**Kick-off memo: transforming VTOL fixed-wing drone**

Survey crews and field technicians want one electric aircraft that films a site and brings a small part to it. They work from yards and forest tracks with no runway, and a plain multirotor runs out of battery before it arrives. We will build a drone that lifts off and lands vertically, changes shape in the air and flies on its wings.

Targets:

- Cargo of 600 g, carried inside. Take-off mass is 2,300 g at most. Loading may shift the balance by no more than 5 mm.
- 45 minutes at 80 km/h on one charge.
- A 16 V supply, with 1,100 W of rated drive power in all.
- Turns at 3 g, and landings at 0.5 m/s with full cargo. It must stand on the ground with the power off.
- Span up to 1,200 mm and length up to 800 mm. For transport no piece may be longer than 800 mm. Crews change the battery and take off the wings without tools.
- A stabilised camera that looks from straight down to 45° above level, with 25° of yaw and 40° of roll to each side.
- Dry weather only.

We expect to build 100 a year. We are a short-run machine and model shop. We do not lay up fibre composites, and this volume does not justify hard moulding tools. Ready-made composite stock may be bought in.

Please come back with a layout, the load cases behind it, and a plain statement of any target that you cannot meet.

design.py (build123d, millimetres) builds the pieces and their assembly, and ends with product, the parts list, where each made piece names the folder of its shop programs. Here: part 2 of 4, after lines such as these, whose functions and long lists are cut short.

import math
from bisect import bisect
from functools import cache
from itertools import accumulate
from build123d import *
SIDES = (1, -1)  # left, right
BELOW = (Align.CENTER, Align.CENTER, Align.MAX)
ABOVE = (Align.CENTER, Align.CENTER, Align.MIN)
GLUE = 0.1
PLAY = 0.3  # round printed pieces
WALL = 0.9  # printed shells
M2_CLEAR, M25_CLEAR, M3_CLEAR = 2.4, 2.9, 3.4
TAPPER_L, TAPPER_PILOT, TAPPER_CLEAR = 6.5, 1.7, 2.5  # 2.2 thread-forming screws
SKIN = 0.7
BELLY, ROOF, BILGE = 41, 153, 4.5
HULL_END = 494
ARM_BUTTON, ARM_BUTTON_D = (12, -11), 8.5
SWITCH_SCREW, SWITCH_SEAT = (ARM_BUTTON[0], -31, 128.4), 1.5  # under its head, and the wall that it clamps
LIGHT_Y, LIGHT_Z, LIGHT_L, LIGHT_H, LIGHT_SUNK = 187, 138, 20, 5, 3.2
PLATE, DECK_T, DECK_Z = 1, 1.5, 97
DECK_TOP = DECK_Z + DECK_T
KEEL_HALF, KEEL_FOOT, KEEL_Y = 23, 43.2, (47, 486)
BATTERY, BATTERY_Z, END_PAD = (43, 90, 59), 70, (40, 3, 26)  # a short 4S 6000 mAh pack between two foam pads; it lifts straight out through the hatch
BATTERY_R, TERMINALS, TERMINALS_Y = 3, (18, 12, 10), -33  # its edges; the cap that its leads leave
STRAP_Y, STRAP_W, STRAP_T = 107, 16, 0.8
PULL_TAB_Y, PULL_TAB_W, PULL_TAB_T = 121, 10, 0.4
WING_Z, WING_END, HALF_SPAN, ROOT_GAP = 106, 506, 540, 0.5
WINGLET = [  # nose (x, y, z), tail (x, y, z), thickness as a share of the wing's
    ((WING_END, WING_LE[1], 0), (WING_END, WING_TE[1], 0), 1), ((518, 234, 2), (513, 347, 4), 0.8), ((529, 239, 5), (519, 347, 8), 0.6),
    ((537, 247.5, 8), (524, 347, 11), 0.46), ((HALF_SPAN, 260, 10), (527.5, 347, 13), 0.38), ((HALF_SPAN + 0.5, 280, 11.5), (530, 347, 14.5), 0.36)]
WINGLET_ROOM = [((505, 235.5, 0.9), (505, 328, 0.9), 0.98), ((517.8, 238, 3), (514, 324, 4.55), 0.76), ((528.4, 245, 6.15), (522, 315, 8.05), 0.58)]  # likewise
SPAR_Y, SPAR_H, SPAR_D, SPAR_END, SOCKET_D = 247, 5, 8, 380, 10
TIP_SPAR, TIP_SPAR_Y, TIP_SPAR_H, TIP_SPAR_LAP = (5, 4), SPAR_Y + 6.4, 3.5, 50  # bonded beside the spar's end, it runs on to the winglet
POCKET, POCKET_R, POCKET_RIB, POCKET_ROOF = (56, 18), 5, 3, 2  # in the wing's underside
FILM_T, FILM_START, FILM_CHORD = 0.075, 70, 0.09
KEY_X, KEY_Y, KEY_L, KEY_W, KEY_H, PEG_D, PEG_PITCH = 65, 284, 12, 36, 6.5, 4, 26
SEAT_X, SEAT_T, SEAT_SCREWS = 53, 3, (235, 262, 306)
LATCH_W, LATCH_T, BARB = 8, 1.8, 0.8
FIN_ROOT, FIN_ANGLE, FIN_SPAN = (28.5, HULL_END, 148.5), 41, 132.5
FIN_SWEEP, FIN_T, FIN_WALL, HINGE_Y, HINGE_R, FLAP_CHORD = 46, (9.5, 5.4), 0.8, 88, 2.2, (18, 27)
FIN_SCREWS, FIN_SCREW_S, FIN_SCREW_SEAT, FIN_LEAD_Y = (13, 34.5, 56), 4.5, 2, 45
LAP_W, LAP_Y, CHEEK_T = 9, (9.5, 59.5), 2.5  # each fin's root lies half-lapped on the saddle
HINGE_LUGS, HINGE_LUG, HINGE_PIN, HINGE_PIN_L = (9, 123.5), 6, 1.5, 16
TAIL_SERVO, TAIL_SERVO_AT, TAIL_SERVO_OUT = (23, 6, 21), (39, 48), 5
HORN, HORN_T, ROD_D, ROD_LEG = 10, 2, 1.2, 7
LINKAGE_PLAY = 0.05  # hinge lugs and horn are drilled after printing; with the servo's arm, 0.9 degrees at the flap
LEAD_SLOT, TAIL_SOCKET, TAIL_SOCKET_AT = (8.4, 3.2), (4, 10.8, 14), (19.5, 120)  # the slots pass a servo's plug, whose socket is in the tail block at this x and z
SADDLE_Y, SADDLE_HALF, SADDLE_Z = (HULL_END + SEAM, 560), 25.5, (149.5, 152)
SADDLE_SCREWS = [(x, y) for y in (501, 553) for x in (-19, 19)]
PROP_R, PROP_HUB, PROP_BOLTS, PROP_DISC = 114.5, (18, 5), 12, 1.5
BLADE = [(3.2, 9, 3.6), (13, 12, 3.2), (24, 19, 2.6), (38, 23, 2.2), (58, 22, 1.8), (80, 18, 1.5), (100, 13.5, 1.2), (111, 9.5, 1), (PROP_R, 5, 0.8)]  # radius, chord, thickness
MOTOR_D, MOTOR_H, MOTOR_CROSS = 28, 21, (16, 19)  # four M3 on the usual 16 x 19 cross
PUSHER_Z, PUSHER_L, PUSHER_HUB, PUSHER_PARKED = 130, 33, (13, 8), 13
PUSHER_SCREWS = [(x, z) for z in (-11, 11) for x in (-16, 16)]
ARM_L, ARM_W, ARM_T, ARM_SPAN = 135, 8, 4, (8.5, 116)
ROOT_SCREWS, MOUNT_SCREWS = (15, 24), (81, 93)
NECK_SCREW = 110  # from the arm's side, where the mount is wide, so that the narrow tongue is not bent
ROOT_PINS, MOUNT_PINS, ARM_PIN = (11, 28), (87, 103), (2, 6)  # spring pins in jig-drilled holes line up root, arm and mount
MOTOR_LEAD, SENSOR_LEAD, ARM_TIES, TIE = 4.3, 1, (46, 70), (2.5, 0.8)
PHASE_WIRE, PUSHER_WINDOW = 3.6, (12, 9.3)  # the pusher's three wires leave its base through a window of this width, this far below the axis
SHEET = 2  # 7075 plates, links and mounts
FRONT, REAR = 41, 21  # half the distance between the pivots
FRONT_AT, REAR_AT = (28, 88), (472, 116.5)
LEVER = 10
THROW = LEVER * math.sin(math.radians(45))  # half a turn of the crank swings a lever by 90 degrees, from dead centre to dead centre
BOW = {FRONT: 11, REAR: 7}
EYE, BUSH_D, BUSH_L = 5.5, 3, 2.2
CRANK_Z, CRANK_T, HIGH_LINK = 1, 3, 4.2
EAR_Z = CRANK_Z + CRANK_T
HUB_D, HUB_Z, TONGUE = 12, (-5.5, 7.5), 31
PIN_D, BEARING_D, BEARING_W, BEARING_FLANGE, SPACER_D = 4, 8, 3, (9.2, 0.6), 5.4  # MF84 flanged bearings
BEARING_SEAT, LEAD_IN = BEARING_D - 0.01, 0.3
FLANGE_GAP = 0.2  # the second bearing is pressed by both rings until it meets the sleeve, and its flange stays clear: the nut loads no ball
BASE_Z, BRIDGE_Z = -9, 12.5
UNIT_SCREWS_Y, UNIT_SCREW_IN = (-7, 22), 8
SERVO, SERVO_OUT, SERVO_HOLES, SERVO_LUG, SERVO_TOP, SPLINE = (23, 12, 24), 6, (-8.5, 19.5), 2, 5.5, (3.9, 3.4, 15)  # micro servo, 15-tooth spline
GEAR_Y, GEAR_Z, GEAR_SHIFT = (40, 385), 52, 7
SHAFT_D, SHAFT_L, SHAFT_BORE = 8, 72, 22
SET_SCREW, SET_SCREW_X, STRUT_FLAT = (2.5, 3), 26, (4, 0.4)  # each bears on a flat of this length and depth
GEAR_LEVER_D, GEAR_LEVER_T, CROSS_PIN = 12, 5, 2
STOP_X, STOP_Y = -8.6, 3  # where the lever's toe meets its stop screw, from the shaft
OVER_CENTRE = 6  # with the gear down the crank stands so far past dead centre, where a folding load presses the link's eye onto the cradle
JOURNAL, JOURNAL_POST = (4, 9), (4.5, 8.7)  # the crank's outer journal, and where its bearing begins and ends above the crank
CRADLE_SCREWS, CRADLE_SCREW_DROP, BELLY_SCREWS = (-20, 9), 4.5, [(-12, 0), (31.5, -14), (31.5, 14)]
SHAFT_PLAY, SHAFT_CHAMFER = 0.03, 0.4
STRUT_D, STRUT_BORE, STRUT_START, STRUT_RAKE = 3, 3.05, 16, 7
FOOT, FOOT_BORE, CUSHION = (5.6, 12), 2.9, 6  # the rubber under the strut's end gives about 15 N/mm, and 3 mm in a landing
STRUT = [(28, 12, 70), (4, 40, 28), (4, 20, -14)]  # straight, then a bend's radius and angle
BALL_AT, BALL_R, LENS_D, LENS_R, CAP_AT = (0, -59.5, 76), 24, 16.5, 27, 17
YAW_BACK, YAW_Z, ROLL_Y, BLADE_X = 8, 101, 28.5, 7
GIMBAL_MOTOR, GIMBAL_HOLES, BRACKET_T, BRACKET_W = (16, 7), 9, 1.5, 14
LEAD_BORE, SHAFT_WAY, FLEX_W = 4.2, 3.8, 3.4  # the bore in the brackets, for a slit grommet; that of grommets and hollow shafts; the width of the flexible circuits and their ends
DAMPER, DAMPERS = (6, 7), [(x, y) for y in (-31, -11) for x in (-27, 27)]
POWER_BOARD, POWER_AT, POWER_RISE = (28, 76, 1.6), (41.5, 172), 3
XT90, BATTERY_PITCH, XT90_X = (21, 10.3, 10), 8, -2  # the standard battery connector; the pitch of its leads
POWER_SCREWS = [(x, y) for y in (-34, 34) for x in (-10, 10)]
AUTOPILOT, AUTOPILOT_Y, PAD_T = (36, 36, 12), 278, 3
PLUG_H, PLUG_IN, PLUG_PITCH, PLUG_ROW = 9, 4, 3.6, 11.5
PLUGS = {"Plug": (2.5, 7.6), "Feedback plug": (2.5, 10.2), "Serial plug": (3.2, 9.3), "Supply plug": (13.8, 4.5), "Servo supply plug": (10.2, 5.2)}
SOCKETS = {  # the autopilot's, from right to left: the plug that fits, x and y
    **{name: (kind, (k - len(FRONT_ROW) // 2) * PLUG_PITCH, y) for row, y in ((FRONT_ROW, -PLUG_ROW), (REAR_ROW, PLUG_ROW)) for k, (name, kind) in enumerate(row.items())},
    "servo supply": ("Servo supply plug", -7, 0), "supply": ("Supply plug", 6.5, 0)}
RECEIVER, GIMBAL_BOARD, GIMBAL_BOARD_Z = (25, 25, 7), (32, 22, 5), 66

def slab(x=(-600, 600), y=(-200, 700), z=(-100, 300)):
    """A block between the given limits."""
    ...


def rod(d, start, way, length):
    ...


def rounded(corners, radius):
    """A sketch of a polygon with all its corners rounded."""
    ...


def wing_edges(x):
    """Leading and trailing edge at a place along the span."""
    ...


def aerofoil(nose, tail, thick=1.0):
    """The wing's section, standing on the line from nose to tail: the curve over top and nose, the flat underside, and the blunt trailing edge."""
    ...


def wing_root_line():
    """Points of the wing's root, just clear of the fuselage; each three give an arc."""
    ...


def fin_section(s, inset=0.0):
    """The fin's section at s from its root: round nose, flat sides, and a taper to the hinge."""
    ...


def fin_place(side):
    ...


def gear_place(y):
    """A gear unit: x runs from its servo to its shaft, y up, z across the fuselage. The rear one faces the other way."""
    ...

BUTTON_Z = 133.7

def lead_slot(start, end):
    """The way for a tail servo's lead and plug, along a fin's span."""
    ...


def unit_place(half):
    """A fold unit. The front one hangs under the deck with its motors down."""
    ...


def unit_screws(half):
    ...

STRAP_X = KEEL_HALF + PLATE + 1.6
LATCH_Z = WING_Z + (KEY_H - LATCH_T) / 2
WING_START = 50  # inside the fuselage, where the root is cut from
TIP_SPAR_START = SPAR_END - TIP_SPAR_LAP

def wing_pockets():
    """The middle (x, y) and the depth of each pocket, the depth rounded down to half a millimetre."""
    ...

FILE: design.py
def make_left_wing():
    root = wing_root_line()
    with BuildPart() as wing:
        add(Solid.make_loft([aerofoil(*wing_edges(x)) for x in (WING_START, WING_END)], ruled=True))
        with BuildSketch():
            with BuildLine():
                for k in range(0, len(root) - 1, 2):
                    ThreePointArc(*root[k:k + 3])
                Polyline(root[-1], (0, root[-1][1]), (0, root[0][1]), root[0])
            make_face()
        extrude(amount=30, both=True, mode=Mode.SUBTRACT)
        with BuildSketch(Plane.YZ):  # the spar's groove
            with Locations((SPAR_Y, 0)):
                SlotCenterToCenter(2 * SPAR_H, SPAR_D, rotation=90)
        extrude(amount=SPAR_END, mode=Mode.SUBTRACT)
        with Locations((SPAR_END, SPAR_Y, SPAR_H)):
            Sphere(SPAR_D / 2, rotation=(0, 90, 0), mode=Mode.SUBTRACT)
            Cylinder(SPAR_D / 2, 2 * SPAR_H, align=BELOW, mode=Mode.SUBTRACT)
        with BuildSketch(Plane.YZ.offset(TIP_SPAR_START)):  # the tip spar's
            with Locations((TIP_SPAR_Y, 0)):
                SlotCenterToCenter(2 * TIP_SPAR_H, TIP_SPAR[0] + GLUE, rotation=90)
        extrude(amount=WING_END, mode=Mode.SUBTRACT)
        with Locations((TIP_SPAR_START, TIP_SPAR_Y, TIP_SPAR_H)):
            Sphere((TIP_SPAR[0] + GLUE) / 2, rotation=(0, 90, 0), mode=Mode.SUBTRACT)
            Cylinder((TIP_SPAR[0] + GLUE) / 2, 2 * TIP_SPAR_H, align=BELOW, mode=Mode.SUBTRACT)
        for x, y, depth in wing_pockets():
            with BuildSketch(Plane((x, y, 0))):
                RectangleRounded(*POCKET, POCKET_R)
            extrude(amount=depth, both=True, mode=Mode.SUBTRACT)
        with BuildSketch():  # the key's pocket
            with Locations((KEY_X, KEY_Y)):
                RectangleRounded(2 * (KEY_L + GLUE), KEY_W + 2 * GLUE, 4 + GLUE)
        extrude(amount=KEY_H, both=True, mode=Mode.SUBTRACT)
    return wing.part


def make_right_wing():
    return make_left_wing().mirror(Plane.YZ)


def make_left_winglet():
    """Hollow, with a rib whose peg enters the tip spar."""
    outside, rib = Solid.make_loft([aerofoil(*row) for row in WINGLET]), TIP_SPAR[0] / 2
    room = Solid.make_loft([aerofoil(*row) for row in WINGLET_ROOM]) - slab((0, WING_END + 4), (TIP_SPAR_Y - rib, TIP_SPAR_Y + rib))
    with BuildPart() as winglet:
        add(outside)
        add(room, mode=Mode.SUBTRACT)
        add(rod(TIP_SPAR[1] - PLAY, (WING_END, TIP_SPAR_Y, TIP_SPAR_H), (-1, 0, 0), 10))
        chamfer(winglet.edges().sort_by(Axis.X)[0], 0.6)
    return winglet.part


def make_right_winglet():
    return make_left_winglet().mirror(Plane.YZ)


def make_wing_film():
    """Bonded under the core, it closes grooves and pockets and backs the trailing edge."""
    (root_nose, root_tail), (tip_nose, tip_tail) = ([Vector(point) for point in wing_edges(x)] for x in (FILM_START, WING_END))
    with BuildPart() as film:
        with BuildSketch():  # drawn flat where it follows the nose
            Polygon(root_nose + (root_tail - root_nose) * FILM_CHORD, tip_nose + (tip_tail - tip_nose) * FILM_CHORD, tip_tail, root_tail, align=None)
        extrude(amount=FILM_T)
    return film.part


def make_wing_key():
    """Two pegs set the incidence. The latch between them clicks into the seat; a finger on its pad, under the wing, frees it."""
    inner, low, slit = SEAT_X - KEY_X, LATCH_Z - WING_Z, 0.8
    with BuildPart() as key:
        with BuildSketch():
            RectangleRounded(2 * KEY_L, KEY_W, 4)
            split(bisect_by=Plane.YZ)
        extrude(amount=KEY_H - GLUE)
        add(slab((0, KEY_L - 5), (-LATCH_W / 2 - slit, LATCH_W / 2 + slit)), mode=Mode.SUBTRACT)
        with BuildSketch(Plane.XZ):
            top = low + LATCH_T
            ledge, tip = inner - GLUE, low - BARB - GLUE
            Polygon((KEY_L - 5, low), (KEY_L - 5, top), (inner - 3.5, top), (inner - 3.5, low + 0.5), (ledge - 0.8, tip), (ledge, tip), (ledge, low), (-2.5, low), (-2.5, 0), (1.5, 0), (1.5, low), align=None)
        extrude(amount=LATCH_W / 2, both=True)
        add([rod(PEG_D - PLAY, (0, side * PEG_PITCH / 2, KEY_H / 2), (-1, 0, 0), 1 - inner) for side in SIDES])
        chamfer(key.edges().filter_by(GeomType.CIRCLE).group_by(Axis.X)[0], 0.6)
    return key.part


def fin_half(s):
    return (FIN_T[0] + (FIN_T[1] - FIN_T[0]) * s / FIN_SPAN) / 2


def make_tail_saddle():
    tilt = math.radians(FIN_ANGLE)
    point = lambda s, n: (FIN_ROOT[0] + s * math.cos(tilt) - n * math.sin(tilt), FIN_ROOT[2] + s * math.sin(tilt) + n * math.cos(tilt))
    flange = [point(0, 4.3), point(0, 0), point(LAP_W, 0), point(LAP_W, -fin_half(LAP_W)), point(-CHEEK_T, -fin_half(-CHEEK_T)), point(-CHEEK_T, 3.4), (SADDLE_HALF - 3, SADDLE_Z[0] + 1)]
    with BuildPart() as saddle:
        with BuildSketch(Plane.XY.offset(SADDLE_Z[0])):
            with Locations((0, sum(SADDLE_Y) / 2)):
                RectangleRounded(2 * SADDLE_HALF - 0.4, SADDLE_Y[1] - SADDLE_Y[0], 1.5)
        extrude(amount=SADDLE_Z[1] - SADDLE_Z[0])
        with BuildSketch(Plane.XZ.offset(-HULL_END - LAP_Y[0])):
            Polygon(*reversed(flange), align=None)
            mirror(about=Plane.YZ)
        extrude(amount=LAP_Y[0] - LAP_Y[1])
        add(slab((-13, 13), (SADDLE_Y[0] + 4, SADDLE_Y[1] - 2), (SADDLE_Z[0], SADDLE_Z[1] - 1)), mode=Mode.SUBTRACT)
        for side in SIDES:
            add([fin_place(side) * rod(TAPPER_PILOT, (side * FIN_SCREW_S, y, 0), (0, 0, -1), 12) for y in FIN_SCREWS], mode=Mode.SUBTRACT)
            add(fin_place(side) * lead_slot(-LAP_W - 1, LAP_W + 1), mode=Mode.SUBTRACT)
        with Locations([(x, y, SADDLE_Z[1]) for x, y in SADDLE_SCREWS]):
            CounterBoreHole(M2_CLEAR / 2, 2.2, 1, 3)
        with BuildSketch(Plane.XY.offset(SADDLE_Z[1])):  # vents
            with Locations((-4, 556)):
                Circle(1.1)
            with Locations((5.5, 556)):
                SlotOverall(5, 2.2)
        extrude(amount=-3, mode=Mode.SUBTRACT)
    return saddle.part


HORN_S = TAIL_SERVO_AT[0] + 1 + HORN_T / 2  # where the servo's arm and the flap's horn stand along the span


def make_left_fin():
    (length, thick, height), (top_s, out_y) = TAIL_SERVO, TAIL_SERVO_AT
    bay = ((top_s - height - GLUE, top_s + 1 + HORN_T + 1), (out_y + TAIL_SERVO_OUT - length - GLUE, out_y + TAIL_SERVO_OUT + GLUE))
    window = rounded([(17, 37), (32, 40.5), (32, 37.5), (HORN_S + 2.5, 39), (HORN_S + 2.5, out_y + 6.5), (top_s - 1, out_y + 6.5), (top_s - 1, 50), (17, 44)], 1)
    with BuildPart() as fin:
        add(Solid.make_loft([fin_section(0), fin_section(FIN_SPAN)], ruled=True))
        room = Solid.make_loft([fin_section(LAP_W + PLAY + WALL, FIN_WALL), fin_section(FIN_SPAN - 1.2, FIN_WALL)], ruled=True)
        add(room - slab((bay[0][0] - 1, top_s - 1), (bay[1][0] - 1, bay[1][1] + 1)), mode=Mode.SUBTRACT)
        add(slab((0, LAP_W + PLAY), (LAP_Y[0] - PLAY, LAP_Y[1] + PLAY), (-10, 0)), mode=Mode.SUBTRACT)
        add(slab(*bay, (-10, thick / 2 + GLUE)), mode=Mode.SUBTRACT)
        extrude(window, 10, dir=(0, 0, 1), mode=Mode.SUBTRACT)
        add(lead_slot(0, bay[0][0] + 1), mode=Mode.SUBTRACT)
        for s in HINGE_LUGS:
            add(slab((s - HINGE_LUG / 2, s + HINGE_LUG / 2), (HINGE_Y - HINGE_R - 1, HINGE_Y), (-HINGE_R + 0.2, HINGE_R - 0.2)))
            add(rod(2 * HINGE_R, (s - HINGE_LUG / 2, HINGE_Y, 0), (1, 0, 0), HINGE_LUG))
        add(rod(HINGE_PIN + LINKAGE_PLAY, (0, HINGE_Y, 0), (1, 0, 0), FIN_SPAN), mode=Mode.SUBTRACT)
        with Locations([(FIN_SCREW_S, y, FIN_SCREW_SEAT) for y in FIN_SCREWS]):
            Cylinder(2.3, 10, align=ABOVE, mode=Mode.SUBTRACT)
            Cylinder(TAPPER_CLEAR / 2, 20, mode=Mode.SUBTRACT)
        with Locations((HINGE_LUGS[1], HINGE_Y - 9)):
            Cylinder(1.2, 10, mode=Mode.SUBTRACT)
    return fin.part


def make_right_fin():
    return make_left_fin().mirror(Plane.YZ)


def make_left_flap():
    """Drawn about its hinge line."""
    sections = []
    for s, chord in zip((0, FIN_SPAN), FLAP_CHORD):
        corners = [(s, 0, HINGE_R), (s, chord, 0.5), (s, chord, -0.5), (s, 0, -HINGE_R)]
        sections.append(Wire([*(Edge.make_line(a, b) for a, b in zip(corners, corners[1:])), Edge.make_three_point_arc(corners[-1], (s, -HINGE_R, 0), corners[0])]))
    with BuildPart() as flap:
        add(Solid.make_loft(sections, ruled=True))
        add([slab((s - HINGE_LUG / 2 - PLAY, s + HINGE_LUG / 2 + PLAY), (-5, HINGE_R + 0.5)) for s in HINGE_LUGS], mode=Mode.SUBTRACT)
        add([rod(HINGE_PIN + GLUE, (s, 0, 0), (way, 0, 0), HINGE_PIN_L + 0.5) for s, way in ((0, 1), (FIN_SPAN, -1))], mode=Mode.SUBTRACT)
        with BuildSketch(Plane.YZ.offset(HORN_S)):
            Polygon((0, 1), (11, 1), (1.7, HORN + 1.1), (-1.5, HORN - 1), align=None)
            with Locations((0, HORN)):
                Circle(2)
                Circle((ROD_D + LINKAGE_PLAY) / 2, mode=Mode.SUBTRACT)
        extrude(amount=HORN_T / 2, both=True)
        with Locations((HINGE_LUGS[1], 7.5), (30, 7)):
            Cylinder(1.1, 10, mode=Mode.SUBTRACT)
    return flap.part


def make_right_flap():
    return make_left_flap().mirror(Plane.YZ)


ROD_L, ROD_BEND = HINGE_Y - TAIL_SERVO_AT[1], 1.5 * ROD_D
ROD_OFF = HORN_T / 2 + ROD_BEND  # from the middle of the horn to the rod


def make_pushrod():
    """Runs along y; both legs point to -x, through the servo's arm and the flap's horn."""
    with BuildPart() as pushrod:
        with BuildLine() as path:
            FilletPolyline((-ROD_LEG, 0), (0, 0), (0, ROD_L), (-ROD_LEG, ROD_L), radius=ROD_BEND)
        with BuildSketch(Plane.YZ.offset(-ROD_LEG)):
            Circle(ROD_D / 2)
        sweep(path=path.line)
    return pushrod.part


def motor_bolts():
    """The motor's four M3 holes, on a cross turned by 45 degrees."""
    return [(size / 2 * math.cos(math.radians(45 + 90 * k)), size / 2 * math.sin(math.radians(45 + 90 * k))) for k, size in enumerate(MOTOR_CROSS * 2)]


def make_pusher_plate():
    with BuildPart() as plate:
        with BuildSketch():
            RectangleRounded(2 * PUSHER_SCREWS[-1][0] + 8, 2 * PUSHER_SCREWS[-1][1] + 8, 4)
            Circle(4, mode=Mode.SUBTRACT)
            with Locations(motor_bolts()):
                Circle(M3_CLEAR / 2, mode=Mode.SUBTRACT)
            with Locations(PUSHER_SCREWS):
                Circle(M25_CLEAR / 2, mode=Mode.SUBTRACT)
            with Locations((0, PUSHER_WINDOW[1])):  # the wires lie in this notch
                RectangleRounded(PUSHER_WINDOW[0], PUSHER_WINDOW[0], 2, align=(Align.CENTER, Align.MIN), mode=Mode.SUBTRACT)
        extrude(amount=SHEET)
    return plate.part


def make_motor_mount():
    """Drawn about the motor's axis, with its tongue toward -x."""
    end = MOUNT_SCREWS[0] - ARM_L - 5
    neck = rounded([(0, 7.5), (-36, 6.5), (-38.5, ARM_W / 2), (end, ARM_W / 2), (end, -ARM_W / 2), (-38.5, -ARM_W / 2), (-36, -6.5), (0, -7.5)], 2)
    with BuildPart() as mount:
        with BuildSketch() as outline:
            add(neck)
            Circle(MOTOR_D / 2 - 0.5)
            fillet(outline.vertices().filter_by_position(Axis.X, -14, -9).filter_by(lambda v: abs(v.Y) > 5), 10)
            Circle(3.5, mode=Mode.SUBTRACT)
            with Locations(motor_bolts()):
                Circle(M3_CLEAR / 2, mode=Mode.SUBTRACT)
            with Locations([(x - ARM_L, 0) for x in MOUNT_SCREWS]):
                Circle(M25_CLEAR / 2, mode=Mode.SUBTRACT)
        extrude(amount=SHEET)
        with Locations([(x - ARM_L, 0) for x in MOUNT_PINS]):
            Hole(ARM_PIN[0] / 2)
        with Locations((NECK_SCREW - ARM_L, 0)):
            Hole(2.5 / 2)  # M2.5
    return mount.part


def make_arm():
    with BuildPart() as arm:
        add(slab(ARM_SPAN, (-ARM_W / 2, ARM_W / 2), (0, ARM_T)))
        with Locations([(x, 0, ARM_T) for x in (*ROOT_SCREWS, NECK_SCREW)]):
            Hole(M25_CLEAR / 2)
        with Locations([(x, 0, ARM_T) for x in (*ROOT_PINS, *MOUNT_PINS)]):
            Hole(ARM_PIN[0] / 2)
        with Locations([(x, 0, ARM_T) for x in MOUNT_SCREWS]):
            Hole(2.5 / 2)  # M2.5
    return arm.part


def make_prop_disc():
    with BuildPart() as disc:
        with BuildSketch():
            Circle(PROP_HUB[0] / 2 + 0.5)
            Circle(2.1, mode=Mode.SUBTRACT)
            with GridLocations(0, PROP_BOLTS, 1, 2):
                Circle(M3_CLEAR / 2, mode=Mode.SUBTRACT)
        extrude(amount=PROP_DISC)
    return disc.part


def root_outline(tongue):
    """The hub with the lever, and below the arm also the tongue."""
    with BuildSketch() as outline:
        Circle(HUB_D / 2)
        with Locations((THROW / 2, THROW / 2)):
            SlotCenterToCenter(LEVER, EYE, rotation=45)
        if tongue:
            with Locations((TONGUE / 2, 0)):
                RectangleRounded(TONGUE, ARM_W, 2)
            add(Polygon((0, 0), (THROW + EYE / 2, 0), (THROW + EYE / 2, THROW), (THROW, THROW), align=None, mode=Mode.PRIVATE))
        corners = [v for v in outline.vertices() if abs(math.hypot(v.X, v.Y) - HUB_D / 2) < 1e-3 and v.X > 0 and abs(v.Y) > 0.1]
        fillet(corners + [v for v in outline.vertices() if tongue and math.dist((v.X, v.Y), (THROW + EYE / 2, ARM_W / 2)) < 1e-3], 2.2)
    return outline.sketch


def make_right_root():
    """The arm lies on the tongue along +x; the lever stands 45 degrees toward the fuselage's middle."""
    lower, upper = root_outline(True), root_outline(False)
    with BuildPart() as root:
        extrude(lower, -HUB_Z[0], dir=(0, 0, -1))
        extrude(upper, EAR_Z, dir=(0, 0, 1))
        Cylinder(HUB_D / 2, HUB_Z[1], align=ABOVE)
        Hole(BEARING_SEAT / 2)
        chamfer([e for e in root.edges().filter_by(GeomType.CIRCLE) if abs(e.radius - BEARING_SEAT / 2) < 1e-6], LEAD_IN)
        with Locations([(x, 0) for x in ROOT_SCREWS]):
            Hole(2.5 / 2)  # M2.5
        with Locations([(x, 0) for x in ROOT_PINS]):
            Hole(ARM_PIN[0] / 2)
        with Locations((THROW, THROW)):
            Hole(2 / 2)  # M2
    return root.part


def make_left_root():
    return make_right_root().mirror(Plane.XZ)


def make_base_plate(half):
    reach, far, end = half + 5.5, UNIT_SCREWS_Y[0] - 4, THROW + SERVO_HOLES[1] + 3.5
    corner = [(half - 4, far), (reach, -3), (reach, 4), (half - 5, UNIT_SCREWS_Y[1] + 4), (8, end)]
    outline = rounded([*corner, *((-x, y) for x, y in reversed(corner))], 3)
    with BuildPart() as plate:
        with BuildSketch():
            add(outline)
            with Locations((0, THROW - SERVO_OUT + SERVO[0] / 2)):
                Rectangle(SERVO[1] + PLAY, SERVO[0] + PLAY, mode=Mode.SUBTRACT)
            if half == FRONT:
                with Locations([(side * 20, 8.5) for side in SIDES]):
                    RectangleRounded(17, 25, 6, mode=Mode.SUBTRACT)
            with Locations(unit_screws(half)):
                Circle(M25_CLEAR / 2, mode=Mode.SUBTRACT)
        extrude(amount=SHEET)
        with Locations([(side * half, 0) for side in SIDES]):
            Hole(PIN_D / 2)
        with Locations([(0, THROW + y) for y in SERVO_HOLES]):
            Hole(2 / 2)  # M2
    return plate.part


def make_bridge(half):
    """Ties the two pivot pins together against the rotors' thrust."""
    with BuildPart() as bridge:
        with BuildSketch():
            SlotCenterToCenter(2 * half, 2 * PIN_D)
        extrude(amount=SHEET)
        with Locations([(side * half, 0) for side in SIDES]):
            Hole(PIN_D / 2)
    return bridge.part


def make_link(length):
    """Bowed, so that it wraps round the crank's other pin when the arms are stowed."""
    with BuildPart() as link:
        with BuildSketch():
            SlotArc(Edge.make_three_point_arc((0, 0), (length / 2, BOW[length]), (length, 0)), EYE)
        extrude(amount=SHEET)
        with Locations((0, 0), (length, 0)):
            Hole(BUSH_D / 2)
    return link.part


def spline_points(grow=0.0):
    """The servo's serrated output."""
    d, _, teeth = SPLINE
    return [((d / 2 + grow - 0.25 * (k % 2)) * math.cos(k * math.pi / teeth), (d / 2 + grow - 0.25 * (k % 2)) * math.sin(k * math.pi / teeth)) for k in range(2 * teeth)]


def make_crank():
    with BuildPart() as crank:
        with BuildSketch() as outline:
            SlotCenterToCenter(2 * THROW, EYE)
            Circle(4)
            fillet(outline.vertices().filter_by_position(Axis.X, -4, 4).filter_by(lambda v: abs(v.Y) > 1), 2)
            Polygon(*spline_points(), align=None, mode=Mode.SUBTRACT)
        extrude(amount=CRANK_T)
        with GridLocations(2 * THROW, 0, 2, 1):
            Hole(2 / 2)  # M2
    return crank.part


PIN_HEAD, PIN_FLATS, PIN_THREAD, PIN_FIT = (7, 1.5), 5.5, (3, 6), -0.01  # g6 in the reamed plates and the bearings
PIN_SHANK, PIN_CENTRE = BRIDGE_Z + SHEET / 2 - BASE_Z, 0.9


def make_pivot_pin():
    """A fitted bolt: its M3 lock nut clamps base plate, spacers, inner rings and bridge against the head, which has spanner flats."""
    shank, (thread, length) = (PIN_D + PIN_FIT) / 2, PIN_THREAD
    with BuildPart() as pin:
        with BuildSketch(Plane.XZ):
            Polygon((0, -PIN_HEAD[1]), (PIN_HEAD[0] / 2, -PIN_HEAD[1]), (PIN_HEAD[0] / 2, 0), (shank, 0), (shank, PIN_SHANK - 0.2), (shank - 0.2, PIN_SHANK),
                    (thread / 2, PIN_SHANK), (thread / 2, PIN_SHANK + length - 0.4), (thread / 2 - 0.4, PIN_SHANK + length),
                    (PIN_CENTRE * math.tan(math.radians(30)), PIN_SHANK + length), (0, PIN_SHANK + length - PIN_CENTRE), align=None)
        revolve(axis=Axis.Z)
        add(slab((-PIN_FLATS / 2, PIN_FLATS / 2)), mode=Mode.INTERSECT)
    return pin.part


def tube(outside, bore, length):
    with BuildPart() as part:
        Cylinder(outside / 2, length, align=ABOVE)
        Hole(bore / 2)
    return part.part


BEARING_Z = (HUB_Z[0] - BEARING_FLANGE[1], HUB_Z[1] + FLANGE_GAP + BEARING_FLANGE[1])
SPACERS = {"Shim": (BASE_Z + SHEET, BEARING_Z[0]), "Sleeve": (BEARING_Z[0] + BEARING_W, BEARING_Z[1] - BEARING_W), "Collar": (BEARING_Z[1], BRIDGE_Z)}
STANDOFF_L = REAR_AT[1] + BASE_Z - DECK_TOP


def make_spacer(kind):
    """One of the three that the pivot pin clamps together with the bearings' inner rings."""
    return tube(SPACER_D, PIN_D + 0.1, SPACERS[kind][1] - SPACERS[kind][0])


def make_bush(rise=0.0):
    """A link's pin. The tall one lifts its link over the other."""
    with BuildPart() as bush:
        Cylinder(BUSH_D / 2 - 0.025, rise + BUSH_L, align=ABOVE)
        if rise:
            Cylinder(2.4, rise, align=ABOVE)
        Hole(2.05 / 2)
    return bush.part


def make_crank_journal():
    """The gear's crank screw clamps it on the crank. It runs in the cradle, so that the link's pull does not bend the servo's shaft."""
    return tube(JOURNAL[0] - 0.05, 2.55, JOURNAL[1])


LEVER_Z = EAR_Z + GEAR_SHIFT - GEAR_LEVER_T
LEVER_MID = LEVER_Z + GEAR_LEVER_T / 2

def make_gear_cradle():
    """A tray with a wall for the servo, three bearings for the shaft, a beam for the stop screw, and a post that bears the crank's journal and stops the link."""
    floor, half, servo_z, wall_t, rim_t = KEEL_FOOT - GEAR_Z, KEEL_HALF, BASE_Z + GEAR_SHIFT, 4.5, 2.5
    lever_z = (LEVER_Z - PLAY, LEVER_Z + GEAR_LEVER_T + PLAY)
    ends = (CRADLE_SCREWS[0] - 3.5, BELLY_SCREWS[-1][0] + 3)
    wall = rounded([(ends[0], floor), (REAR + 3, floor), (REAR + 3, 3), (11, THROW + 7.5), (ends[0], THROW + 7.5)], 1)
    stop_x, post, post_r = REAR + STOP_X, [EAR_Z + GEAR_SHIFT + z for z in JOURNAL_POST], JOURNAL[0] / 2 + 1.8
    eye = Vector(0, THROW) + Vector(-THROW, 0).rotate(Axis.Z, OVER_CENTRE)
    with BuildPart() as cradle:
        add(slab(ends, (floor, floor + 1.2), (-half, half)))
        add([slab((-16, 5), z=(-19, -5)), slab((-16, 5), z=(4, 10))], mode=Mode.SUBTRACT)
        add(slab((eye.X - 2.5, eye.X + 2), (floor, eye.Y - EYE / 2), (lever_z[1], half)))
        add([slab((-post_r, post_r), (floor, THROW), post), rod(2 * post_r, (0, THROW, post[0]), (0, 0, 1), post[1] - post[0]), slab((eye.X, post_r), (floor, -3), (post[0], half))])
        add(rod(JOURNAL[0], (0, THROW, post[0]), (0, 0, 1), post[1] - post[0]), mode=Mode.SUBTRACT)
        add([slab((ends[0], REAR), (floor, 0), sorted((side * (half - rim_t), side * half))) for side in SIDES])
        extrude(Pos(0, 0, servo_z) * wall, wall_t, dir=(0, 0, 1))
        for low, high in ((-half, -half + 4), (servo_z, lever_z[0]), (lever_z[1], half)):
            add(rod(SHAFT_D + 5, (REAR, 0, low), (0, 0, 1), high - low))
            add(slab((REAR - 2, REAR + 2), (floor, 0), (low, high)))
        add(slab((stop_x - 2.9, REAR), (STOP_Y - 5.9, STOP_Y - 1.2), (servo_z, lever_z[1] + 3)))
        add(rod(GEAR_LEVER_D + 1.4, (REAR, 0, lever_z[0]), (0, 0, 1), lever_z[1] - lever_z[0]), mode=Mode.SUBTRACT)
        add([rod(TAPPER_PILOT, (stop_x, STOP_Y, LEVER_MID), (0, -1, 0), 7), rod(4.8, (stop_x, floor, LEVER_MID), (0, 1, 0), 2)], mode=Mode.SUBTRACT)
        add(rod(SHAFT_D + PLAY, (REAR, 0, -half), (0, 0, 1), 2 * half), mode=Mode.SUBTRACT)
        add(slab((SERVO_OUT - SERVO[0] - PLAY / 2, SERVO_OUT + PLAY / 2), (THROW - SERVO[1] / 2 - PLAY / 2, THROW + SERVO[1] / 2 + PLAY / 2), (-half, servo_z + wall_t)), mode=Mode.SUBTRACT)
        add(slab((-14, 3), (floor + 3, THROW - SERVO[1] / 2 - 2), (servo_z, servo_z + wall_t)), mode=Mode.SUBTRACT)
        add([rod(TAPPER_PILOT, (-x, THROW, servo_z), (0, 0, 1), wall_t) for x in SERVO_HOLES], mode=Mode.SUBTRACT)
        for x in CRADLE_SCREWS:
            for side in SIDES:
                add(slab((x - 2.5, x + 2.5), (floor, 2.5 - CRADLE_SCREW_DROP), sorted((side * (half - 6), side * half))))
                add(rod(TAPPER_PILOT, (x, -CRADLE_SCREW_DROP, side * half), (0, 0, -side), 6), mode=Mode.SUBTRACT)
        for x, z in BELLY_SCREWS:
            add(rod(5.5, (x, BELLY + SKIN + 0.05 - GEAR_Z, z), (0, 1, 0), 6.5))
            add(rod(TAPPER_PILOT, (x, BELLY - GEAR_Z, z), (0, 1, 0), 7.5), mode=Mode.SUBTRACT)
    return cradle.part


STRUT_WAY = Vector(0, -1, 0).rotate(Axis.Z, STRUT_RAKE)  # from the shaft toward the feet


def make_gear_shaft():
    """Along z. Each end takes a strut and its set screw; the lever is pinned on."""
    with BuildPart() as shaft:
        Cylinder((SHAFT_D - SHAFT_PLAY) / 2, SHAFT_L)
        chamfer(shaft.edges().filter_by(GeomType.CIRCLE), SHAFT_CHAMFER)
        with Locations([Plane((0, 0, side * SHAFT_L / 2), z_dir=(0, 0, side)) for side in SIDES]):
            CounterSinkHole(STRUT_BORE / 2, STRUT_BORE / 2 + 0.2, SHAFT_BORE, 90)
        add([rod(SET_SCREW[0], (0, 0, side * SET_SCREW_X), STRUT_WAY, SHAFT_D) for side in SIDES], mode=Mode.SUBTRACT)  # M2.5
        add(rod(CROSS_PIN, (-SHAFT_D, 0, LEVER_MID), (1, 0, 0), 2 * SHAFT_D), mode=Mode.SUBTRACT)
    return shaft.part


def make_gear_lever():
    """The struts stand past centre, so the aircraft's weight presses the toe onto its stop and spares the servo."""
    toe = -THROW - EYE / 2
    with BuildPart() as lever:
        with BuildSketch() as outline:
            Circle(GEAR_LEVER_D / 2)
            with Locations((-THROW / 2, THROW / 2)):
                SlotCenterToCenter(LEVER, EYE, rotation=-45)
            Polygon((-THROW, THROW), (toe, THROW), (toe, STOP_Y), (-STOP_Y, STOP_Y), align=None)
            fillet([v for v in outline.vertices() if abs(math.hypot(v.X, v.Y) - GEAR_LEVER_D / 2) < 1e-3 and v.X < 0], 1)
        extrude(amount=GEAR_LEVER_T)
        Hole(SHAFT_D / 2)
        with Locations((-THROW, THROW)):
            Hole(2 / 2)  # M2
        add(rod(CROSS_PIN, (-GEAR_LEVER_D, 0, GEAR_LEVER_T / 2), (1, 0, 0), 2 * GEAR_LEVER_D), mode=Mode.SUBTRACT)
    return lever.part


@cache
def strut_path():
    """The strut's centre line in x and y, from the shaft to the foot; also its last straight and the way that points."""
    at, way, edges = Vector(STRUT_START, 0), Vector(1, 0), []
    for straight, radius, angle in STRUT:
        edges.append(Edge.make_line(at, at := at + way * straight))
        centre = at + way.rotate(Axis.Z, -math.copysign(90, angle)) * radius
        end = centre + (at - centre).rotate(Axis.Z, -angle)
        edges.append(Edge.make_tangent_arc(at, way, end))
        at, way = end, way.rotate(Axis.Z, -angle)
    last = ((GEAR_Z - FOOT[0] / 2) / math.cos(math.radians(STRUT_RAKE)) + at.Y) / -way.Y - (CUSHION - FOOT[0] / 2)
    return Wire([*edges, Edge.make_line(at, at + way * last)]), last, way


def make_strut():
    with BuildPart() as strut:
        with BuildSketch(Plane.YZ.offset(STRUT_START)):
            Circle(STRUT_D / 2)
        sweep(path=strut_path()[0])
        add(slab((SET_SCREW_X - STRUT_FLAT[0] / 2, SET_SCREW_X + STRUT_FLAT[0] / 2), (-STRUT_D, STRUT_FLAT[1] - STRUT_D / 2)), mode=Mode.SUBTRACT)
    return strut.part


YAW_AT = (0, BALL_AT[1] + YAW_BACK)


def make_gimbal_plate():
    (x, front), back = DAMPERS[1], DAMPERS[-1][1]
    corner = [(7, YAW_AT[1] - 5), (9, YAW_AT[1] + 6), (x + 4, front - 3), (x + 4, back + 4), (x - 4, back + 4), (x - 6, front + 3)]
    outline = rounded([*corner, *((-u, v) for u, v in reversed(corner))], 3)
    with BuildPart() as plate:
        with BuildSketch():
            add(outline)
            with Locations(*DAMPERS, *((side * GIMBAL_HOLES / 2, YAW_AT[1]) for side in SIDES)):
                Circle(M2_CLEAR / 2, mode=Mode.SUBTRACT)
            with Locations(YAW_AT):
                Circle(LEAD_BORE / 2, mode=Mode.SUBTRACT)
            with Locations((0, front - 5)):
                SlotOverall(18, 7, mode=Mode.SUBTRACT)
        extrude(amount=BRACKET_T)
    return plate.part


# Angle brackets: from the inside corner to the hole pair on the flat leg and on the upright one, and the metal beyond the latter
ANGLES = {"Yaw arm": (ROLL_Y + GIMBAL_MOTOR[1] - YAW_BACK, YAW_Z - BALL_AT[2], 6.5), "Roll arm": (ROLL_Y - BRACKET_T, BLADE_X, 6.5), "Camera mount": (10.5, 6, 3.5)}
ANGLE_END = 6.5


def angle_leg(start, holes, beyond):
    """One leg's outline, along x from the end of the bend; a bore for the leads lies between the screws where there is room."""
    with BuildSketch() as leg:
        with Locations((start, 0)):
            Rectangle(holes + beyond - start, BRACKET_W, align=(Align.MIN, Align.CENTER))
        fillet(leg.vertices().group_by(Axis.X)[-1], min(beyond, 4))
        with Locations((holes, 0)):
            with GridLocations(0, GIMBAL_HOLES, 1, 2):
                Circle(1.1, mode=Mode.SUBTRACT)
            if holes >= BLADE_X:
                Circle(LEAD_BORE / 2, mode=Mode.SUBTRACT)
    return leg.sketch


def make_angle(name):
    """The inside corner is the y axis; the flat leg runs along +x under z = 0, the upright one along +z."""
    flat, upright, beyond = ANGLES[name]
    legs = angle_leg(BRACKET_T, flat, ANGLE_END), Plane((0, 0, 0), (0, 0, 1), (-1, 0, 0)) * angle_leg(BRACKET_T, upright, beyond)
    with BuildPart() as angle:
        extrude(legs[0], BRACKET_T, dir=(0, 0, -1))
        extrude(legs[1], BRACKET_T, dir=(-1, 0, 0))
        with BuildSketch(Plane.XZ):
            with Locations((BRACKET_T, BRACKET_T)):
                Circle(2 * BRACKET_T)
                Circle(BRACKET_T, mode=Mode.SUBTRACT)
                Rectangle(2 * BRACKET_T, 2 * BRACKET_T, align=Align.MAX, mode=Mode.INTERSECT)
        extrude(amount=BRACKET_W / 2, both=True)
    return angle.part


CAMERA, CAMERA_Y, BARREL_D = (17, 6), -ANGLES["Camera mount"][0] - BRACKET_T, 13
SPLIT_X, LIP_D = BLADE_X + BRACKET_T / 2, 31
PITCH_RANGE = (-60, 95)  # positive looks down


def make_ball_half(side):
    """The halves meet in the plane of the roll arm, which passes through a slot in their back."""
    margin = 23
    sector = [(40 * math.cos(math.radians(a)), 40 * math.sin(math.radians(a))) for a in (-PITCH_RANGE[1] - margin, -40, 20, -PITCH_RANGE[0] + margin)]
    with BuildPart() as half:
        with BuildSketch():
            Circle(BALL_R)
            Circle(BALL_R - WALL, mode=Mode.SUBTRACT)
            with Locations((0, -CAP_AT)):
                Rectangle(BALL_R, 2 * BALL_R, align=Align.MIN, mode=Mode.INTERSECT)
            Polygon((LIP_D / 2 + GLUE, -CAP_AT), (LIP_D / 2 + 1.2, -CAP_AT), (LIP_D / 2 + 3, 2 - CAP_AT), (LIP_D / 2 + GLUE, 2 - CAP_AT), align=None)
        revolve(axis=Axis.Y)
        if side < 0:  # the pad that is bonded to the camera
            add(slab((-BALL_R, -CAMERA[0] / 2 - GLUE), (CAMERA_Y - 2.5, CAMERA_Y), (-6, 6)) & Solid.make_sphere(BALL_R - WALL / 2))
        split(bisect_by=Plane.YZ.offset(SPLIT_X), keep=Keep.TOP if side > 0 else Keep.BOTTOM)
        with BuildSketch(Plane.YZ.offset(SPLIT_X)):
            Polygon((0, 0), *sector, align=None)
        extrude(amount=BRACKET_T / 2 + 0.7, both=True, mode=Mode.SUBTRACT)
    return half.part


def make_lens_cap():
    with BuildPart() as cap:
        with BuildSketch():
            Circle(BALL_R)
            Circle(BALL_R - 1.1, mode=Mode.SUBTRACT)
            with Locations((BARREL_D / 2 + GLUE, -CAP_AT)):
                Rectangle(BALL_R, BALL_R, align=(Align.MIN, Align.MAX), mode=Mode.INTERSECT)
            Polygon((LIP_D / 2, 2 - CAP_AT), (LIP_D / 2 - WALL, 2 - CAP_AT), (LIP_D / 2 - WALL, -CAP_AT - 1.2), (LIP_D / 2, -CAP_AT - 0.6), align=None)
            bore = BARREL_D / 2 + GLUE
            Polygon((bore, -20), (bore, -LENS_R + 0.5), (bore + 0.5, -LENS_R), (LENS_D / 2 - 0.3, -LENS_R), (LENS_D / 2, -LENS_R + 0.3), (LENS_D / 2, -20), align=None)
        revolve(axis=Axis.Y)
    return cap.part


def make_power_board():
    with BuildPart() as board:
        with BuildSketch():
            RectangleRounded(*POWER_BOARD[:2], 2)
            with Locations(POWER_SCREWS):
                Circle(2.7 / 2, mode=Mode.SUBTRACT)
        extrude(amount=POWER_BOARD[2])
    return board.part


# Bought parts

SCREW_HEADS = {("ISO7045", 2): (4, 1.6), ("ISO7380", 2.5): (4.7, 1.4), ("ISO7380", 3): (5.7, 1.65), ("TAPPING", 2.2): (4.2, 1.8)}


@cache
def make_screw(standard, d, length):
    head, high = SCREW_HEADS[standard, d]
    with BuildPart() as screw:
        with BuildSketch(Plane.XZ):
            with BuildLine():
                Polyline((head / 4, high), (0, high), (0, -length), (d / 2 - 0.3, -length), (d / 2, 0.3 - length), (d / 2, 0), (head / 2, 0), (head / 2, high / 4))
                SagittaArc((head / 2, high / 4), (head / 4, high), -high / 7)
            make_face()
        revolve(axis=Axis.Z)
        with BuildSketch(Plane.XY.offset(high)):
            if standard == "ISO7380":
                RegularPolygon(d / 3, 6, major_radius=False)
            else:
                Rectangle(d, d / 4)
                Rectangle(d / 4, d)
        extrude(amount=-high * 0.6, mode=Mode.SUBTRACT)
    return screw.part


def make_sunk_screw(length):
    """ISO 10642 M2."""
    with BuildPart() as screw:
        Cylinder(1, length, align=BELOW)
        Cone(1, 2.24, 1.24, align=BELOW)
        with BuildSketch():
            RegularPolygon(0.65, 6, major_radius=False)
        extrude(amount=-0.9, mode=Mode.SUBTRACT)
    return screw.part


def make_set_screw(d, length):
    """ISO 4026."""
    with BuildPart() as screw:
        Cylinder(d / 2, length, align=BELOW)
        chamfer(screw.edges().sort_by(Axis.Z)[0], 0.3)
        with BuildSketch():
            RegularPolygon(0.65, 6, major_radius=False)
        extrude(amount=-1.2, mode=Mode.SUBTRACT)
    return screw.part


def make_nut(d, flats, high):
    with BuildPart() as nut:
        with BuildSketch():
            RegularPolygon(flats / 2, 6, major_radius=False)
            Circle(d / 2, mode=Mode.SUBTRACT)
        extrude(amount=high)
    return nut.part


def make_lock_nut(d, flats, body, high):
    """ISO 10511: a hexagon, and the collar that holds its nylon ring."""
    with BuildPart() as nut:
        with BuildSketch():
            RegularPolygon(flats / 2, 6, major_radius=False)
        extrude(amount=body)
        Cylinder(flats / 2 - 0.25, high, align=ABOVE)
        Hole(d / 2)
    return nut.part


def make_insert(d, length):
    with BuildPart() as insert:
        Cylinder((d + 1) / 2, length, align=BELOW)
        Hole(d / 2)
    return insert.part


def make_pin(d, length):
    with BuildPart() as pin:
        Cylinder(d / 2, length, align=ABOVE)
        chamfer(pin.edges().filter_by(GeomType.CIRCLE), 0.15)
    return pin.part


def make_bearing_outer():
    """MF84: the flange lies between z = 0 and its thickness."""
    with BuildPart() as ring:
        Cylinder(BEARING_D / 2, BEARING_W, align=ABOVE)
        Cylinder(BEARING_FLANGE[0] / 2, BEARING_FLANGE[1], align=ABOVE)
        Hole(SPACER_D / 2 + 0.1)
    return ring.part


STATOR_D, MOTOR_BASE, MOTOR_SHAFT, MOTOR_TOP, BELL_EDGE = 22, 3.5, 4, 4, 4.6


def make_stator(top, rear_exit=False):
    """An outrunner's base and its twelve wound teeth, which end at top. Its wires leave at the rim, or through a window in the base."""
    with BuildPart() as stator:
        Cylinder(MOTOR_D / 2 - 0.5, MOTOR_BASE, align=ABOVE)
        Cylinder(4.5, top, align=ABOVE)
        with Locations((0, 0, MOTOR_BASE)), PolarLocations(MOTOR_D / 2 - 1, 4):
            Box(5, 7, 4, mode=Mode.SUBTRACT)
        if rear_exit:
            with Locations((0, PUSHER_WINDOW[1])):
                Box(PUSHER_WINDOW[0], MOTOR_D, MOTOR_BASE, align=(Align.CENTER, Align.MIN, Align.MIN), mode=Mode.SUBTRACT)
        with BuildSketch(Plane.XY.offset(MOTOR_BASE + 1.5)):
            Circle(STATOR_D / 2)
            with PolarLocations(STATOR_D / 2 - 1.5, 12):
                Rectangle(5, 1.2, mode=Mode.SUBTRACT)
        extrude(amount=top - MOTOR_BASE - 1.5)
        Hole(MOTOR_SHAFT / 2 + 0.03)
        with Locations(motor_bolts()):
            Cylinder(1.5, MOTOR_BASE, align=ABOVE, mode=Mode.SUBTRACT)
    return stator.part


def make_lift_rotor():
    """The bell, with a 4 pilot and two M3 holes for the propeller."""
    with BuildPart() as rotor:
        with BuildSketch(Plane.XZ):
            inner, outer, under = STATOR_D / 2 + 0.3, MOTOR_D / 2, MOTOR_H - MOTOR_TOP
            Polygon((0, 0.5), (MOTOR_SHAFT / 2, 0.5), (MOTOR_SHAFT / 2, under), (inner, under), (inner, BELL_EDGE), (outer, BELL_EDGE), (outer, MOTOR_H - 3),
                    (PROP_HUB[0] / 2, MOTOR_H), (MOTOR_SHAFT / 2, MOTOR_H), (MOTOR_SHAFT / 2, MOTOR_H + PROP_HUB[1] + 1), (0, MOTOR_H + PROP_HUB[1] + 1), align=None)
        revolve(axis=Axis.Z)
        with Locations((0, 0, MOTOR_H)):
            with PolarLocations(10.6, 6):
                Cylinder(1.7, MOTOR_TOP + 0.5, align=BELOW, mode=Mode.SUBTRACT)
            with GridLocations(0, PROP_BOLTS, 1, 2):
                Cylinder(1.5, MOTOR_TOP, align=BELOW, mode=Mode.SUBTRACT)
    return rotor.part


PUSHER_CONE, PUSHER_SHAFT = 10, (5, 16)


def make_pusher_rotor():
    with BuildPart() as rotor:
        with BuildSketch(Plane.XZ):
            inner, outer, under, (shaft, length) = STATOR_D / 2 + 0.3, MOTOR_D / 2, PUSHER_L - PUSHER_CONE, PUSHER_SHAFT
            Polygon((0, 0.5), (MOTOR_SHAFT / 2, 0.5), (MOTOR_SHAFT / 2, under), (inner, under), (inner, BELL_EDGE), (outer, BELL_EDGE), (outer, under + 1), (outer - 3, under + 6),
                    (PUSHER_HUB[0] / 2, PUSHER_L), (shaft / 2, PUSHER_L), (shaft / 2, PUSHER_L + length), (0, PUSHER_L + length), align=None)
        revolve(axis=Axis.Z)
        with Locations((0, 0, PUSHER_L)), PolarLocations(9.2, 5, -18):
            Cylinder(2, PUSHER_CONE, align=BELOW, mode=Mode.SUBTRACT)
    return rotor.part


def make_propeller(hand, tip, pitch, hub, bore, steepest):
    """Thrusts along +z when it turns anticlockwise (hand 1) or clockwise (-1); the blades lie along x."""
    sections = []
    size, root = tip / PROP_R, BLADE[0][0]
    for radius, chord, thick in BLADE:
        radius, chord = max(radius * size, root), chord * size ** 2
        angle = hand * math.radians(min(math.degrees(math.atan(pitch / math.tau / radius)), 1.2 * (radius - root), steepest))
        faces = [Edge.make_spline([(way * chord / 2, 0), (0, way * thick / 2), (-way * chord / 2, 0)], [(0, way * thick), (0, -way * thick)], parameters=[0, 1, 2], scale=False) for way in SIDES]
        sections.append(Plane((radius, 0, 0), (0, math.cos(angle), math.sin(angle)), (1, 0, 0)) * Wire(faces))
    blade = Solid.make_loft(sections)
    with BuildPart() as propeller:
        Cylinder(hub[0] / 2, hub[1], rotation=(0, 0, 90))
        add([blade, blade.rotate(Axis.Z, 180)])
        Hole(bore / 2 + 0.025)
        if hub == PROP_HUB:
            with GridLocations(0, PROP_BOLTS, 1, 2):
                Hole(3.2 / 2)
    return propeller.part


SERVO_BOSS = CRANK_Z - 0.5 - BASE_Z


def make_servo_case():
    """The lugs' face is z = 0, the output stands on the origin."""
    length, width, height = SERVO
    with BuildPart() as case:
        with Locations((length / 2 - SERVO_OUT, 0, SERVO_TOP)):
            Box(length, width, height, align=BELOW)
        fillet(case.edges().filter_by(Axis.Z), 1)
        add(slab((SERVO_HOLES[0] - 2.5, SERVO_HOLES[1] + 2.5), (-width / 2 + 1, width / 2 - 1), (-SERVO_LUG, 0)))
        Cylinder(width / 2 - 0.5, SERVO_BOSS, align=ABOVE)
        with Locations([(x, 0) for x in SERVO_HOLES]):
            Hole(M2_CLEAR / 2)
        with Locations((0, 0, SERVO_BOSS)):
            Cylinder(2.53, 5, align=BELOW, mode=Mode.SUBTRACT)
    return case.part


def make_servo_output():
    with BuildPart() as output:
        with Locations((0, 0, SERVO_BOSS + 0.5)):
            Cylinder(2.5, 5.4, align=BELOW)
        with BuildSketch(Plane.XY.offset(SERVO_BOSS)):
            Polygon(*spline_points(-0.015), align=None)
        extrude(amount=SPLINE[1])
        with Locations((0, 0, SERVO_BOSS + SPLINE[1])):
            Cylinder(1.25, 7.5, align=BELOW, mode=Mode.SUBTRACT)
    return output.part


def make_tail_servo_case():
    """Its top is z = 0, the output stands on the origin."""
    with BuildPart() as case:
        with Locations((TAIL_SERVO[0] / 2 - TAIL_SERVO_OUT, 0)):
            Box(*TAIL_SERVO, align=BELOW)
        chamfer(case.edges().filter_by(Axis.Z), 0.4)
        Cylinder(1.53, 4, align=BELOW, mode=Mode.SUBTRACT)
    return case.part


def make_tail_servo_output():
    """The output shaft with the arm that comes with it, along x."""
    with BuildPart() as output:
        with BuildSketch(Plane.XY.offset(1)):
            Circle(2.6)
            with Locations((HORN / 2, 0)):
                SlotCenterToCenter(HORN, 3.6)
            with Locations((HORN, 0)):
                Circle((ROD_D + LINKAGE_PLAY) / 2, mode=Mode.SUBTRACT)
        extrude(amount=HORN_T)
        with Locations((0, 0, 1)):
            Cylinder(1.5, 4.9, align=BELOW)
    return output.part


def make_gimbal_stator():
    """Stands on z = 0, with two M2 holes along y and a hollow shaft."""
    with BuildPart() as stator:
        Cylinder(GIMBAL_MOTOR[0] / 2, GIMBAL_MOTOR[1] / 2 - 0.2, align=ABOVE)
        Cylinder(2.5, GIMBAL_MOTOR[1] - 1, align=ABOVE)
        Hole(SHAFT_WAY / 2)
        with GridLocations(0, GIMBAL_HOLES, 1, 2):
            Hole(1)
    return stator.part


def make_gimbal_rotor():
    with BuildPart() as rotor:
        with Locations((0, 0, GIMBAL_MOTOR[1])):
            Cylinder(GIMBAL_MOTOR[0] / 2, GIMBAL_MOTOR[1] / 2, align=BELOW)
        Cylinder(2.53, GIMBAL_MOTOR[1] - 0.95, align=ABOVE, mode=Mode.SUBTRACT)
        Hole(SHAFT_WAY / 2)
        with GridLocations(0, GIMBAL_HOLES, 1, 2):
            Hole(1)
    return rotor.part


CAMERA_HOLES = [(ANGLES["Camera mount"][1], side * GIMBAL_HOLES / 2) for side in SIDES]
LENS_L = LENS_R + CAMERA_Y - 1.2


def make_camera():
    """Looks along +z from its back at z = 0."""
    with BuildPart() as camera:
        with BuildSketch():
            RectangleRounded(CAMERA[0], CAMERA[0], 2)
        extrude(amount=CAMERA[1])
        Cylinder(BARREL_D / 2, LENS_L, align=ABOVE)
        with Locations((0, 0, LENS_L)):
            Cone(4, 5.5, 0.8, align=BELOW, mode=Mode.SUBTRACT)
        with Locations((0, 0, LENS_L - 0.8)):
            Cone(3.6, 2, 0.6, align=ABOVE)
        with Locations(CAMERA_HOLES):
            Cylinder(1, 3.5, align=ABOVE, mode=Mode.SUBTRACT)
    return camera.part


def make_module(size, sockets=()):
    """A bought board in its sleeve or case, on z = 0; sockets (x, way along y, width) are keyed openings in its ends."""
    with BuildPart() as module:
        Box(*size, align=ABOVE)
        fillet(module.edges().filter_by(Axis.Y), min(size[2] / 4, 1.5))
        for x, way, width in sockets:
            with Locations((x, way * size[1] / 2, size[2] / 2)):
                Box(width, 4, size[2] / 2.5, mode=Mode.SUBTRACT)
                with Locations((0, 0, size[2] / 5)):
                    Box(width / 4, 4, 1, mode=Mode.SUBTRACT)
    return module.part


def make_receiver():
    """A satellite receiver with its patch antenna; hangs under z = 0 by one M2 screw."""
    with BuildPart() as receiver:
        Box(RECEIVER[0] - 3, RECEIVER[1] - 3, RECEIVER[2] - 2.5, align=BELOW)
        with Locations((0, 0, 2.5 - RECEIVER[2])):
            Box(*RECEIVER[:2], 2.5, align=BELOW)
        Cylinder(1, 4.5, align=BELOW, mode=Mode.SUBTRACT)
    return receiver.part


def make_block(size, radius):
    with BuildPart() as block:
        Box(*size, align=ABOVE)
        fillet(block.edges().filter_by(Axis.Y), radius)
    return block.part


def make_battery():
    with BuildPart() as battery:
        Box(*BATTERY, align=ABOVE)
        fillet(battery.edges().filter_by(Axis.Y), BATTERY_R)
        with Locations((0, TERMINALS_Y, BATTERY[2])):
            Box(*TERMINALS, align=ABOVE)
        chamfer(battery.edges().group_by(Axis.Z)[-1], 1)
    return battery.part


def make_strap():
    """Runs over the battery, down through the deck and under the tray."""
    def loop(grow):
        top, flank, foot = BATTERY_Z + BATTERY[2] + grow, BATTERY[0] / 2 + grow, STRAP_X - STRAP_T / 2 + grow
        edge = [(foot, BATTERY_Z - PLATE - grow), (foot, DECK_TOP + 1 + grow / 4), (flank, DECK_TOP + 7 + grow / 4), (flank, top)]
        with BuildSketch(Plane.XZ) as outline:
            Polygon(*edge, *((-x, z) for x, z in reversed(edge)), align=None)
            fillet(outline.vertices().group_by(Axis.Y)[-1], BATTERY_R + grow)
            fillet(outline.vertices().group_by(Axis.Y)[0], 0.6 + grow)
        return outline.sketch

    band = loop(STRAP_T) - loop(0)
    with BuildPart() as strap:
        extrude(band, STRAP_W / 2, both=True)
    return strap.part


def make_pull_tab():
    """Stuck to the pack's flanks and top. Its free end lies folded back, where two fingers can take it."""
    half, top, t = BATTERY[0] / 2, BATTERY[2], PULL_TAB_T
    with BuildPart() as tab:
        with BuildSketch(Plane.XZ):
            with Locations((0, top / 2)):
                RectangleRounded(2 * (half + t), top + 2 * t, BATTERY_R + t)
                RectangleRounded(2 * half, top, BATTERY_R, mode=Mode.SUBTRACT)
                Rectangle(4 * half, top, align=(Align.CENTER, Align.MAX), mode=Mode.SUBTRACT)
            Polygon((0, top + t), (0, top + 2 * t), (-half, top + 4 * t), (-half, top + 3 * t), (-2, top + t), align=None)
        extrude(amount=PULL_TAB_W / 2, both=True)
    return tab.part


def make_tie(y, z):
    """A cable tie round what lies between these limits; it is wide along x."""
    wide, thick = TIE
    with BuildPart() as tie:
        with BuildSketch(Plane.YZ):
            with Locations((sum(y) / 2, sum(z) / 2)):
                RectangleRounded(y[1] - y[0] + 2 * thick, z[1] - z[0] + 2 * thick, thick)
                Rectangle(y[1] - y[0], z[1] - z[0], mode=Mode.SUBTRACT)
        extrude(amount=wide / 2, both=True)
        with Locations((0, y[0] + 3, z[1])):
            Box(wide + 1.5, 4, 3, align=ABOVE)
    return tie.part


def plug_outline(kind, tight=0.0):
    """A plug's section, keyed by two chamfers."""
    with BuildSketch() as outline:
        Rectangle(*(size + tight for size in PLUGS[kind]))
        chamfer(outline.vertices().group_by(Axis.X)[0], 0.6)
    return outline.sketch


def make_plug(kind):
    outline = plug_outline(kind, 0.04)
    with BuildPart() as plug:
        extrude(outline, PLUG_H, dir=(0, 0, 1))
    return plug.part


def make_tail_socket():
    opening = Pos(0, 0, TAIL_SOCKET[2]) * plug_outline("Plug")
    with BuildPart() as socket:
        Box(*TAIL_SOCKET, align=ABOVE)
        extrude(opening, PLUG_IN, dir=(0, 0, -1), mode=Mode.SUBTRACT)
    return socket.part


def make_autopilot():
    sockets = [Pos(x, y, AUTOPILOT[2]) * plug_outline(kind) for kind, x, y in SOCKETS.values()]
    with BuildPart() as autopilot:
        Box(*AUTOPILOT, align=ABOVE)
        fillet(autopilot.edges().filter_by(Axis.Z), 2)
        for socket in sockets:
            extrude(socket, PLUG_IN, dir=(0, 0, -1), mode=Mode.SUBTRACT)
    return autopilot.part


def xt90_outline(inset):
    """The XT90 plug's keyed section."""
    x, y = XT90[0] / 2 - inset, XT90[1] / 2 - inset
    return rounded([(-x, -y), (x - 2.5, -y), (x, 2.5 - y), (x, y - 2.5), (x - 2.5, y), (-x, y)], 0.4)


def make_battery_socket():
    outside, inside = xt90_outline(0), xt90_outline(1)
    with BuildPart() as socket:
        extrude(outside, 2 * XT90[2] - 1, dir=(0, 0, 1))
        extrude(Pos(0, 0, XT90[2]) * inside, XT90[2], dir=(0, 0, 1), mode=Mode.SUBTRACT)
    return socket.part


def make_battery_plug():
    outside, inside = xt90_outline(0), xt90_outline(0.98)
    with BuildPart() as plug:
        extrude(outside, XT90[2], dir=(0, 0, 1))
        extrude(inside, XT90[2] - 1.5, dir=(0, 0, -1))
    return plug.part


def make_light():
    """An LED strip behind a lens that fills its window; z points out of the fuselage."""
    with BuildPart() as light:
        with BuildSketch():
            SlotOverall(LIGHT_L, LIGHT_H)
        extrude(amount=LIGHT_SUNK + 1.2)
        fillet(light.faces().sort_by(Axis.Z)[-1].edges(), 1.2)
        Box(LIGHT_L + 3, LIGHT_H + 1, 1.6, align=BELOW)
    return light.part


SWITCH_POST = Vector(SWITCH_SCREW) - Vector(*ARM_BUTTON, BUTTON_Z + SWITCH_SEAT)
SWITCH_DEEP = 10


def make_switch():
    """A flush push button on a small board, with a tapped post for its screw; the button's face is z = 0."""
    with BuildPart() as switch:
        Cylinder(ARM_BUTTON_D / 2 - GLUE, 4, align=BELOW)
        chamfer(switch.edges().sort_by(Axis.Z)[-1], 0.6)
        with Locations((0, 0, -4)):
            Cylinder(ARM_BUTTON_D / 2 + 0.8, SWITCH_DEEP - 4, align=BELOW)
        with BuildSketch(Plane((0, SWITCH_POST.Y / 2, -SWITCH_DEEP))):
            SlotCenterToCenter(-SWITCH_POST.Y, 7, rotation=90)
        extrude(amount=1)
        with Locations(SWITCH_POST):
            Cylinder(2.2, SWITCH_DEEP + SWITCH_POST.Z, align=BELOW)
            Hole(2 / 2)
    return switch.part


def make_foot():
    """A rubber tip; the strut ends at the origin and comes from +z."""
    with BuildPart() as foot:
        with Locations((0, 0, FOOT[0] / 2 - CUSHION)):
            Cylinder(FOOT[0] / 2, FOOT[1] - FOOT[0] / 2, align=ABOVE)
            Sphere(FOOT[0] / 2)
        chamfer(foot.edges().sort_by(Axis.Z)[-1], 2, 0.8, reference=foot.faces().filter_by(GeomType.CYLINDER)[0])
        Cylinder(FOOT_BORE / 2, FOOT[1], align=ABOVE, mode=Mode.SUBTRACT)
    return foot.part


# Where the copies stand

FLIP = Rot(180, 0, 0)
UNITS = (FRONT, REAR)
ARM_NAMES = ("front left", "front right", "rear left", "rear right")
ARMS = [unit_place(half) * Pos(-side * half, 0) * Rot(0, 0, 90) for half in UNITS for side in SIDES]
MOTORS = [arm * Pos(ARM_L, 0) for arm in ARMS]

# The four crank drives: front and rear arms, front and rear gear
DRIVE_NAMES = ("front fold", "rear fold", "front gear", "rear gear")
DRIVES = [*(unit_place(half) * Pos(0, THROW) for half in UNITS), *(gear_place(y) * Pos(0, THROW, GEAR_SHIFT) for y in GEAR_Y)]
SERVOS = [drive * Pos(0, 0, BASE_Z) * Rot(0, 0, turn) for drive, turn in zip(DRIVES, (90, 90, 180, 180))]
CRANKS = [drive * Rot(0, 0, turn) for drive, turn in zip(DRIVES, (0, 0, OVER_CENTRE, OVER_CENTRE))]
LOW_PINS = [pin for drive, crank, length in zip(DRIVES, CRANKS, (FRONT, REAR, REAR, REAR)) for pin in (crank * Pos(-THROW, 0, EAR_Z), drive * Pos(length - THROW, 0, EAR_Z))]
HIGH_PINS = [drive * Pos(THROW - reach, 0, EAR_Z) for drive, length in zip(DRIVES, UNITS) for reach in (0, length)]
LINK_LIFT = (BUSH_L - SHEET) / 2
LOW_LINKS = [Plane(start.position, end.position - start.position, Plane(start).z_dir).location * Pos(0, 0, LINK_LIFT) for start, end in zip(LOW_PINS[::2], LOW_PINS[1::2])]
HIGH_LINKS = [pin * Pos(0, 0, HIGH_LINK + LINK_LIFT + SHEET) * Rot(0, 180, 0) for pin in HIGH_PINS[::2]]

SHAFTS = [gear_place(y) * Pos(REAR, 0) for y in GEAR_Y]
STRUTS = [  # the front pair rakes forward, the rear pair aft
    Plane((0, y, GEAR_Z), (side, 0, 0), (0, -side, 0)).location * Rot(side * way * STRUT_RAKE, 0, 0) for y, way in zip(GEAR_Y, (-1, 1)) for side in SIDES]
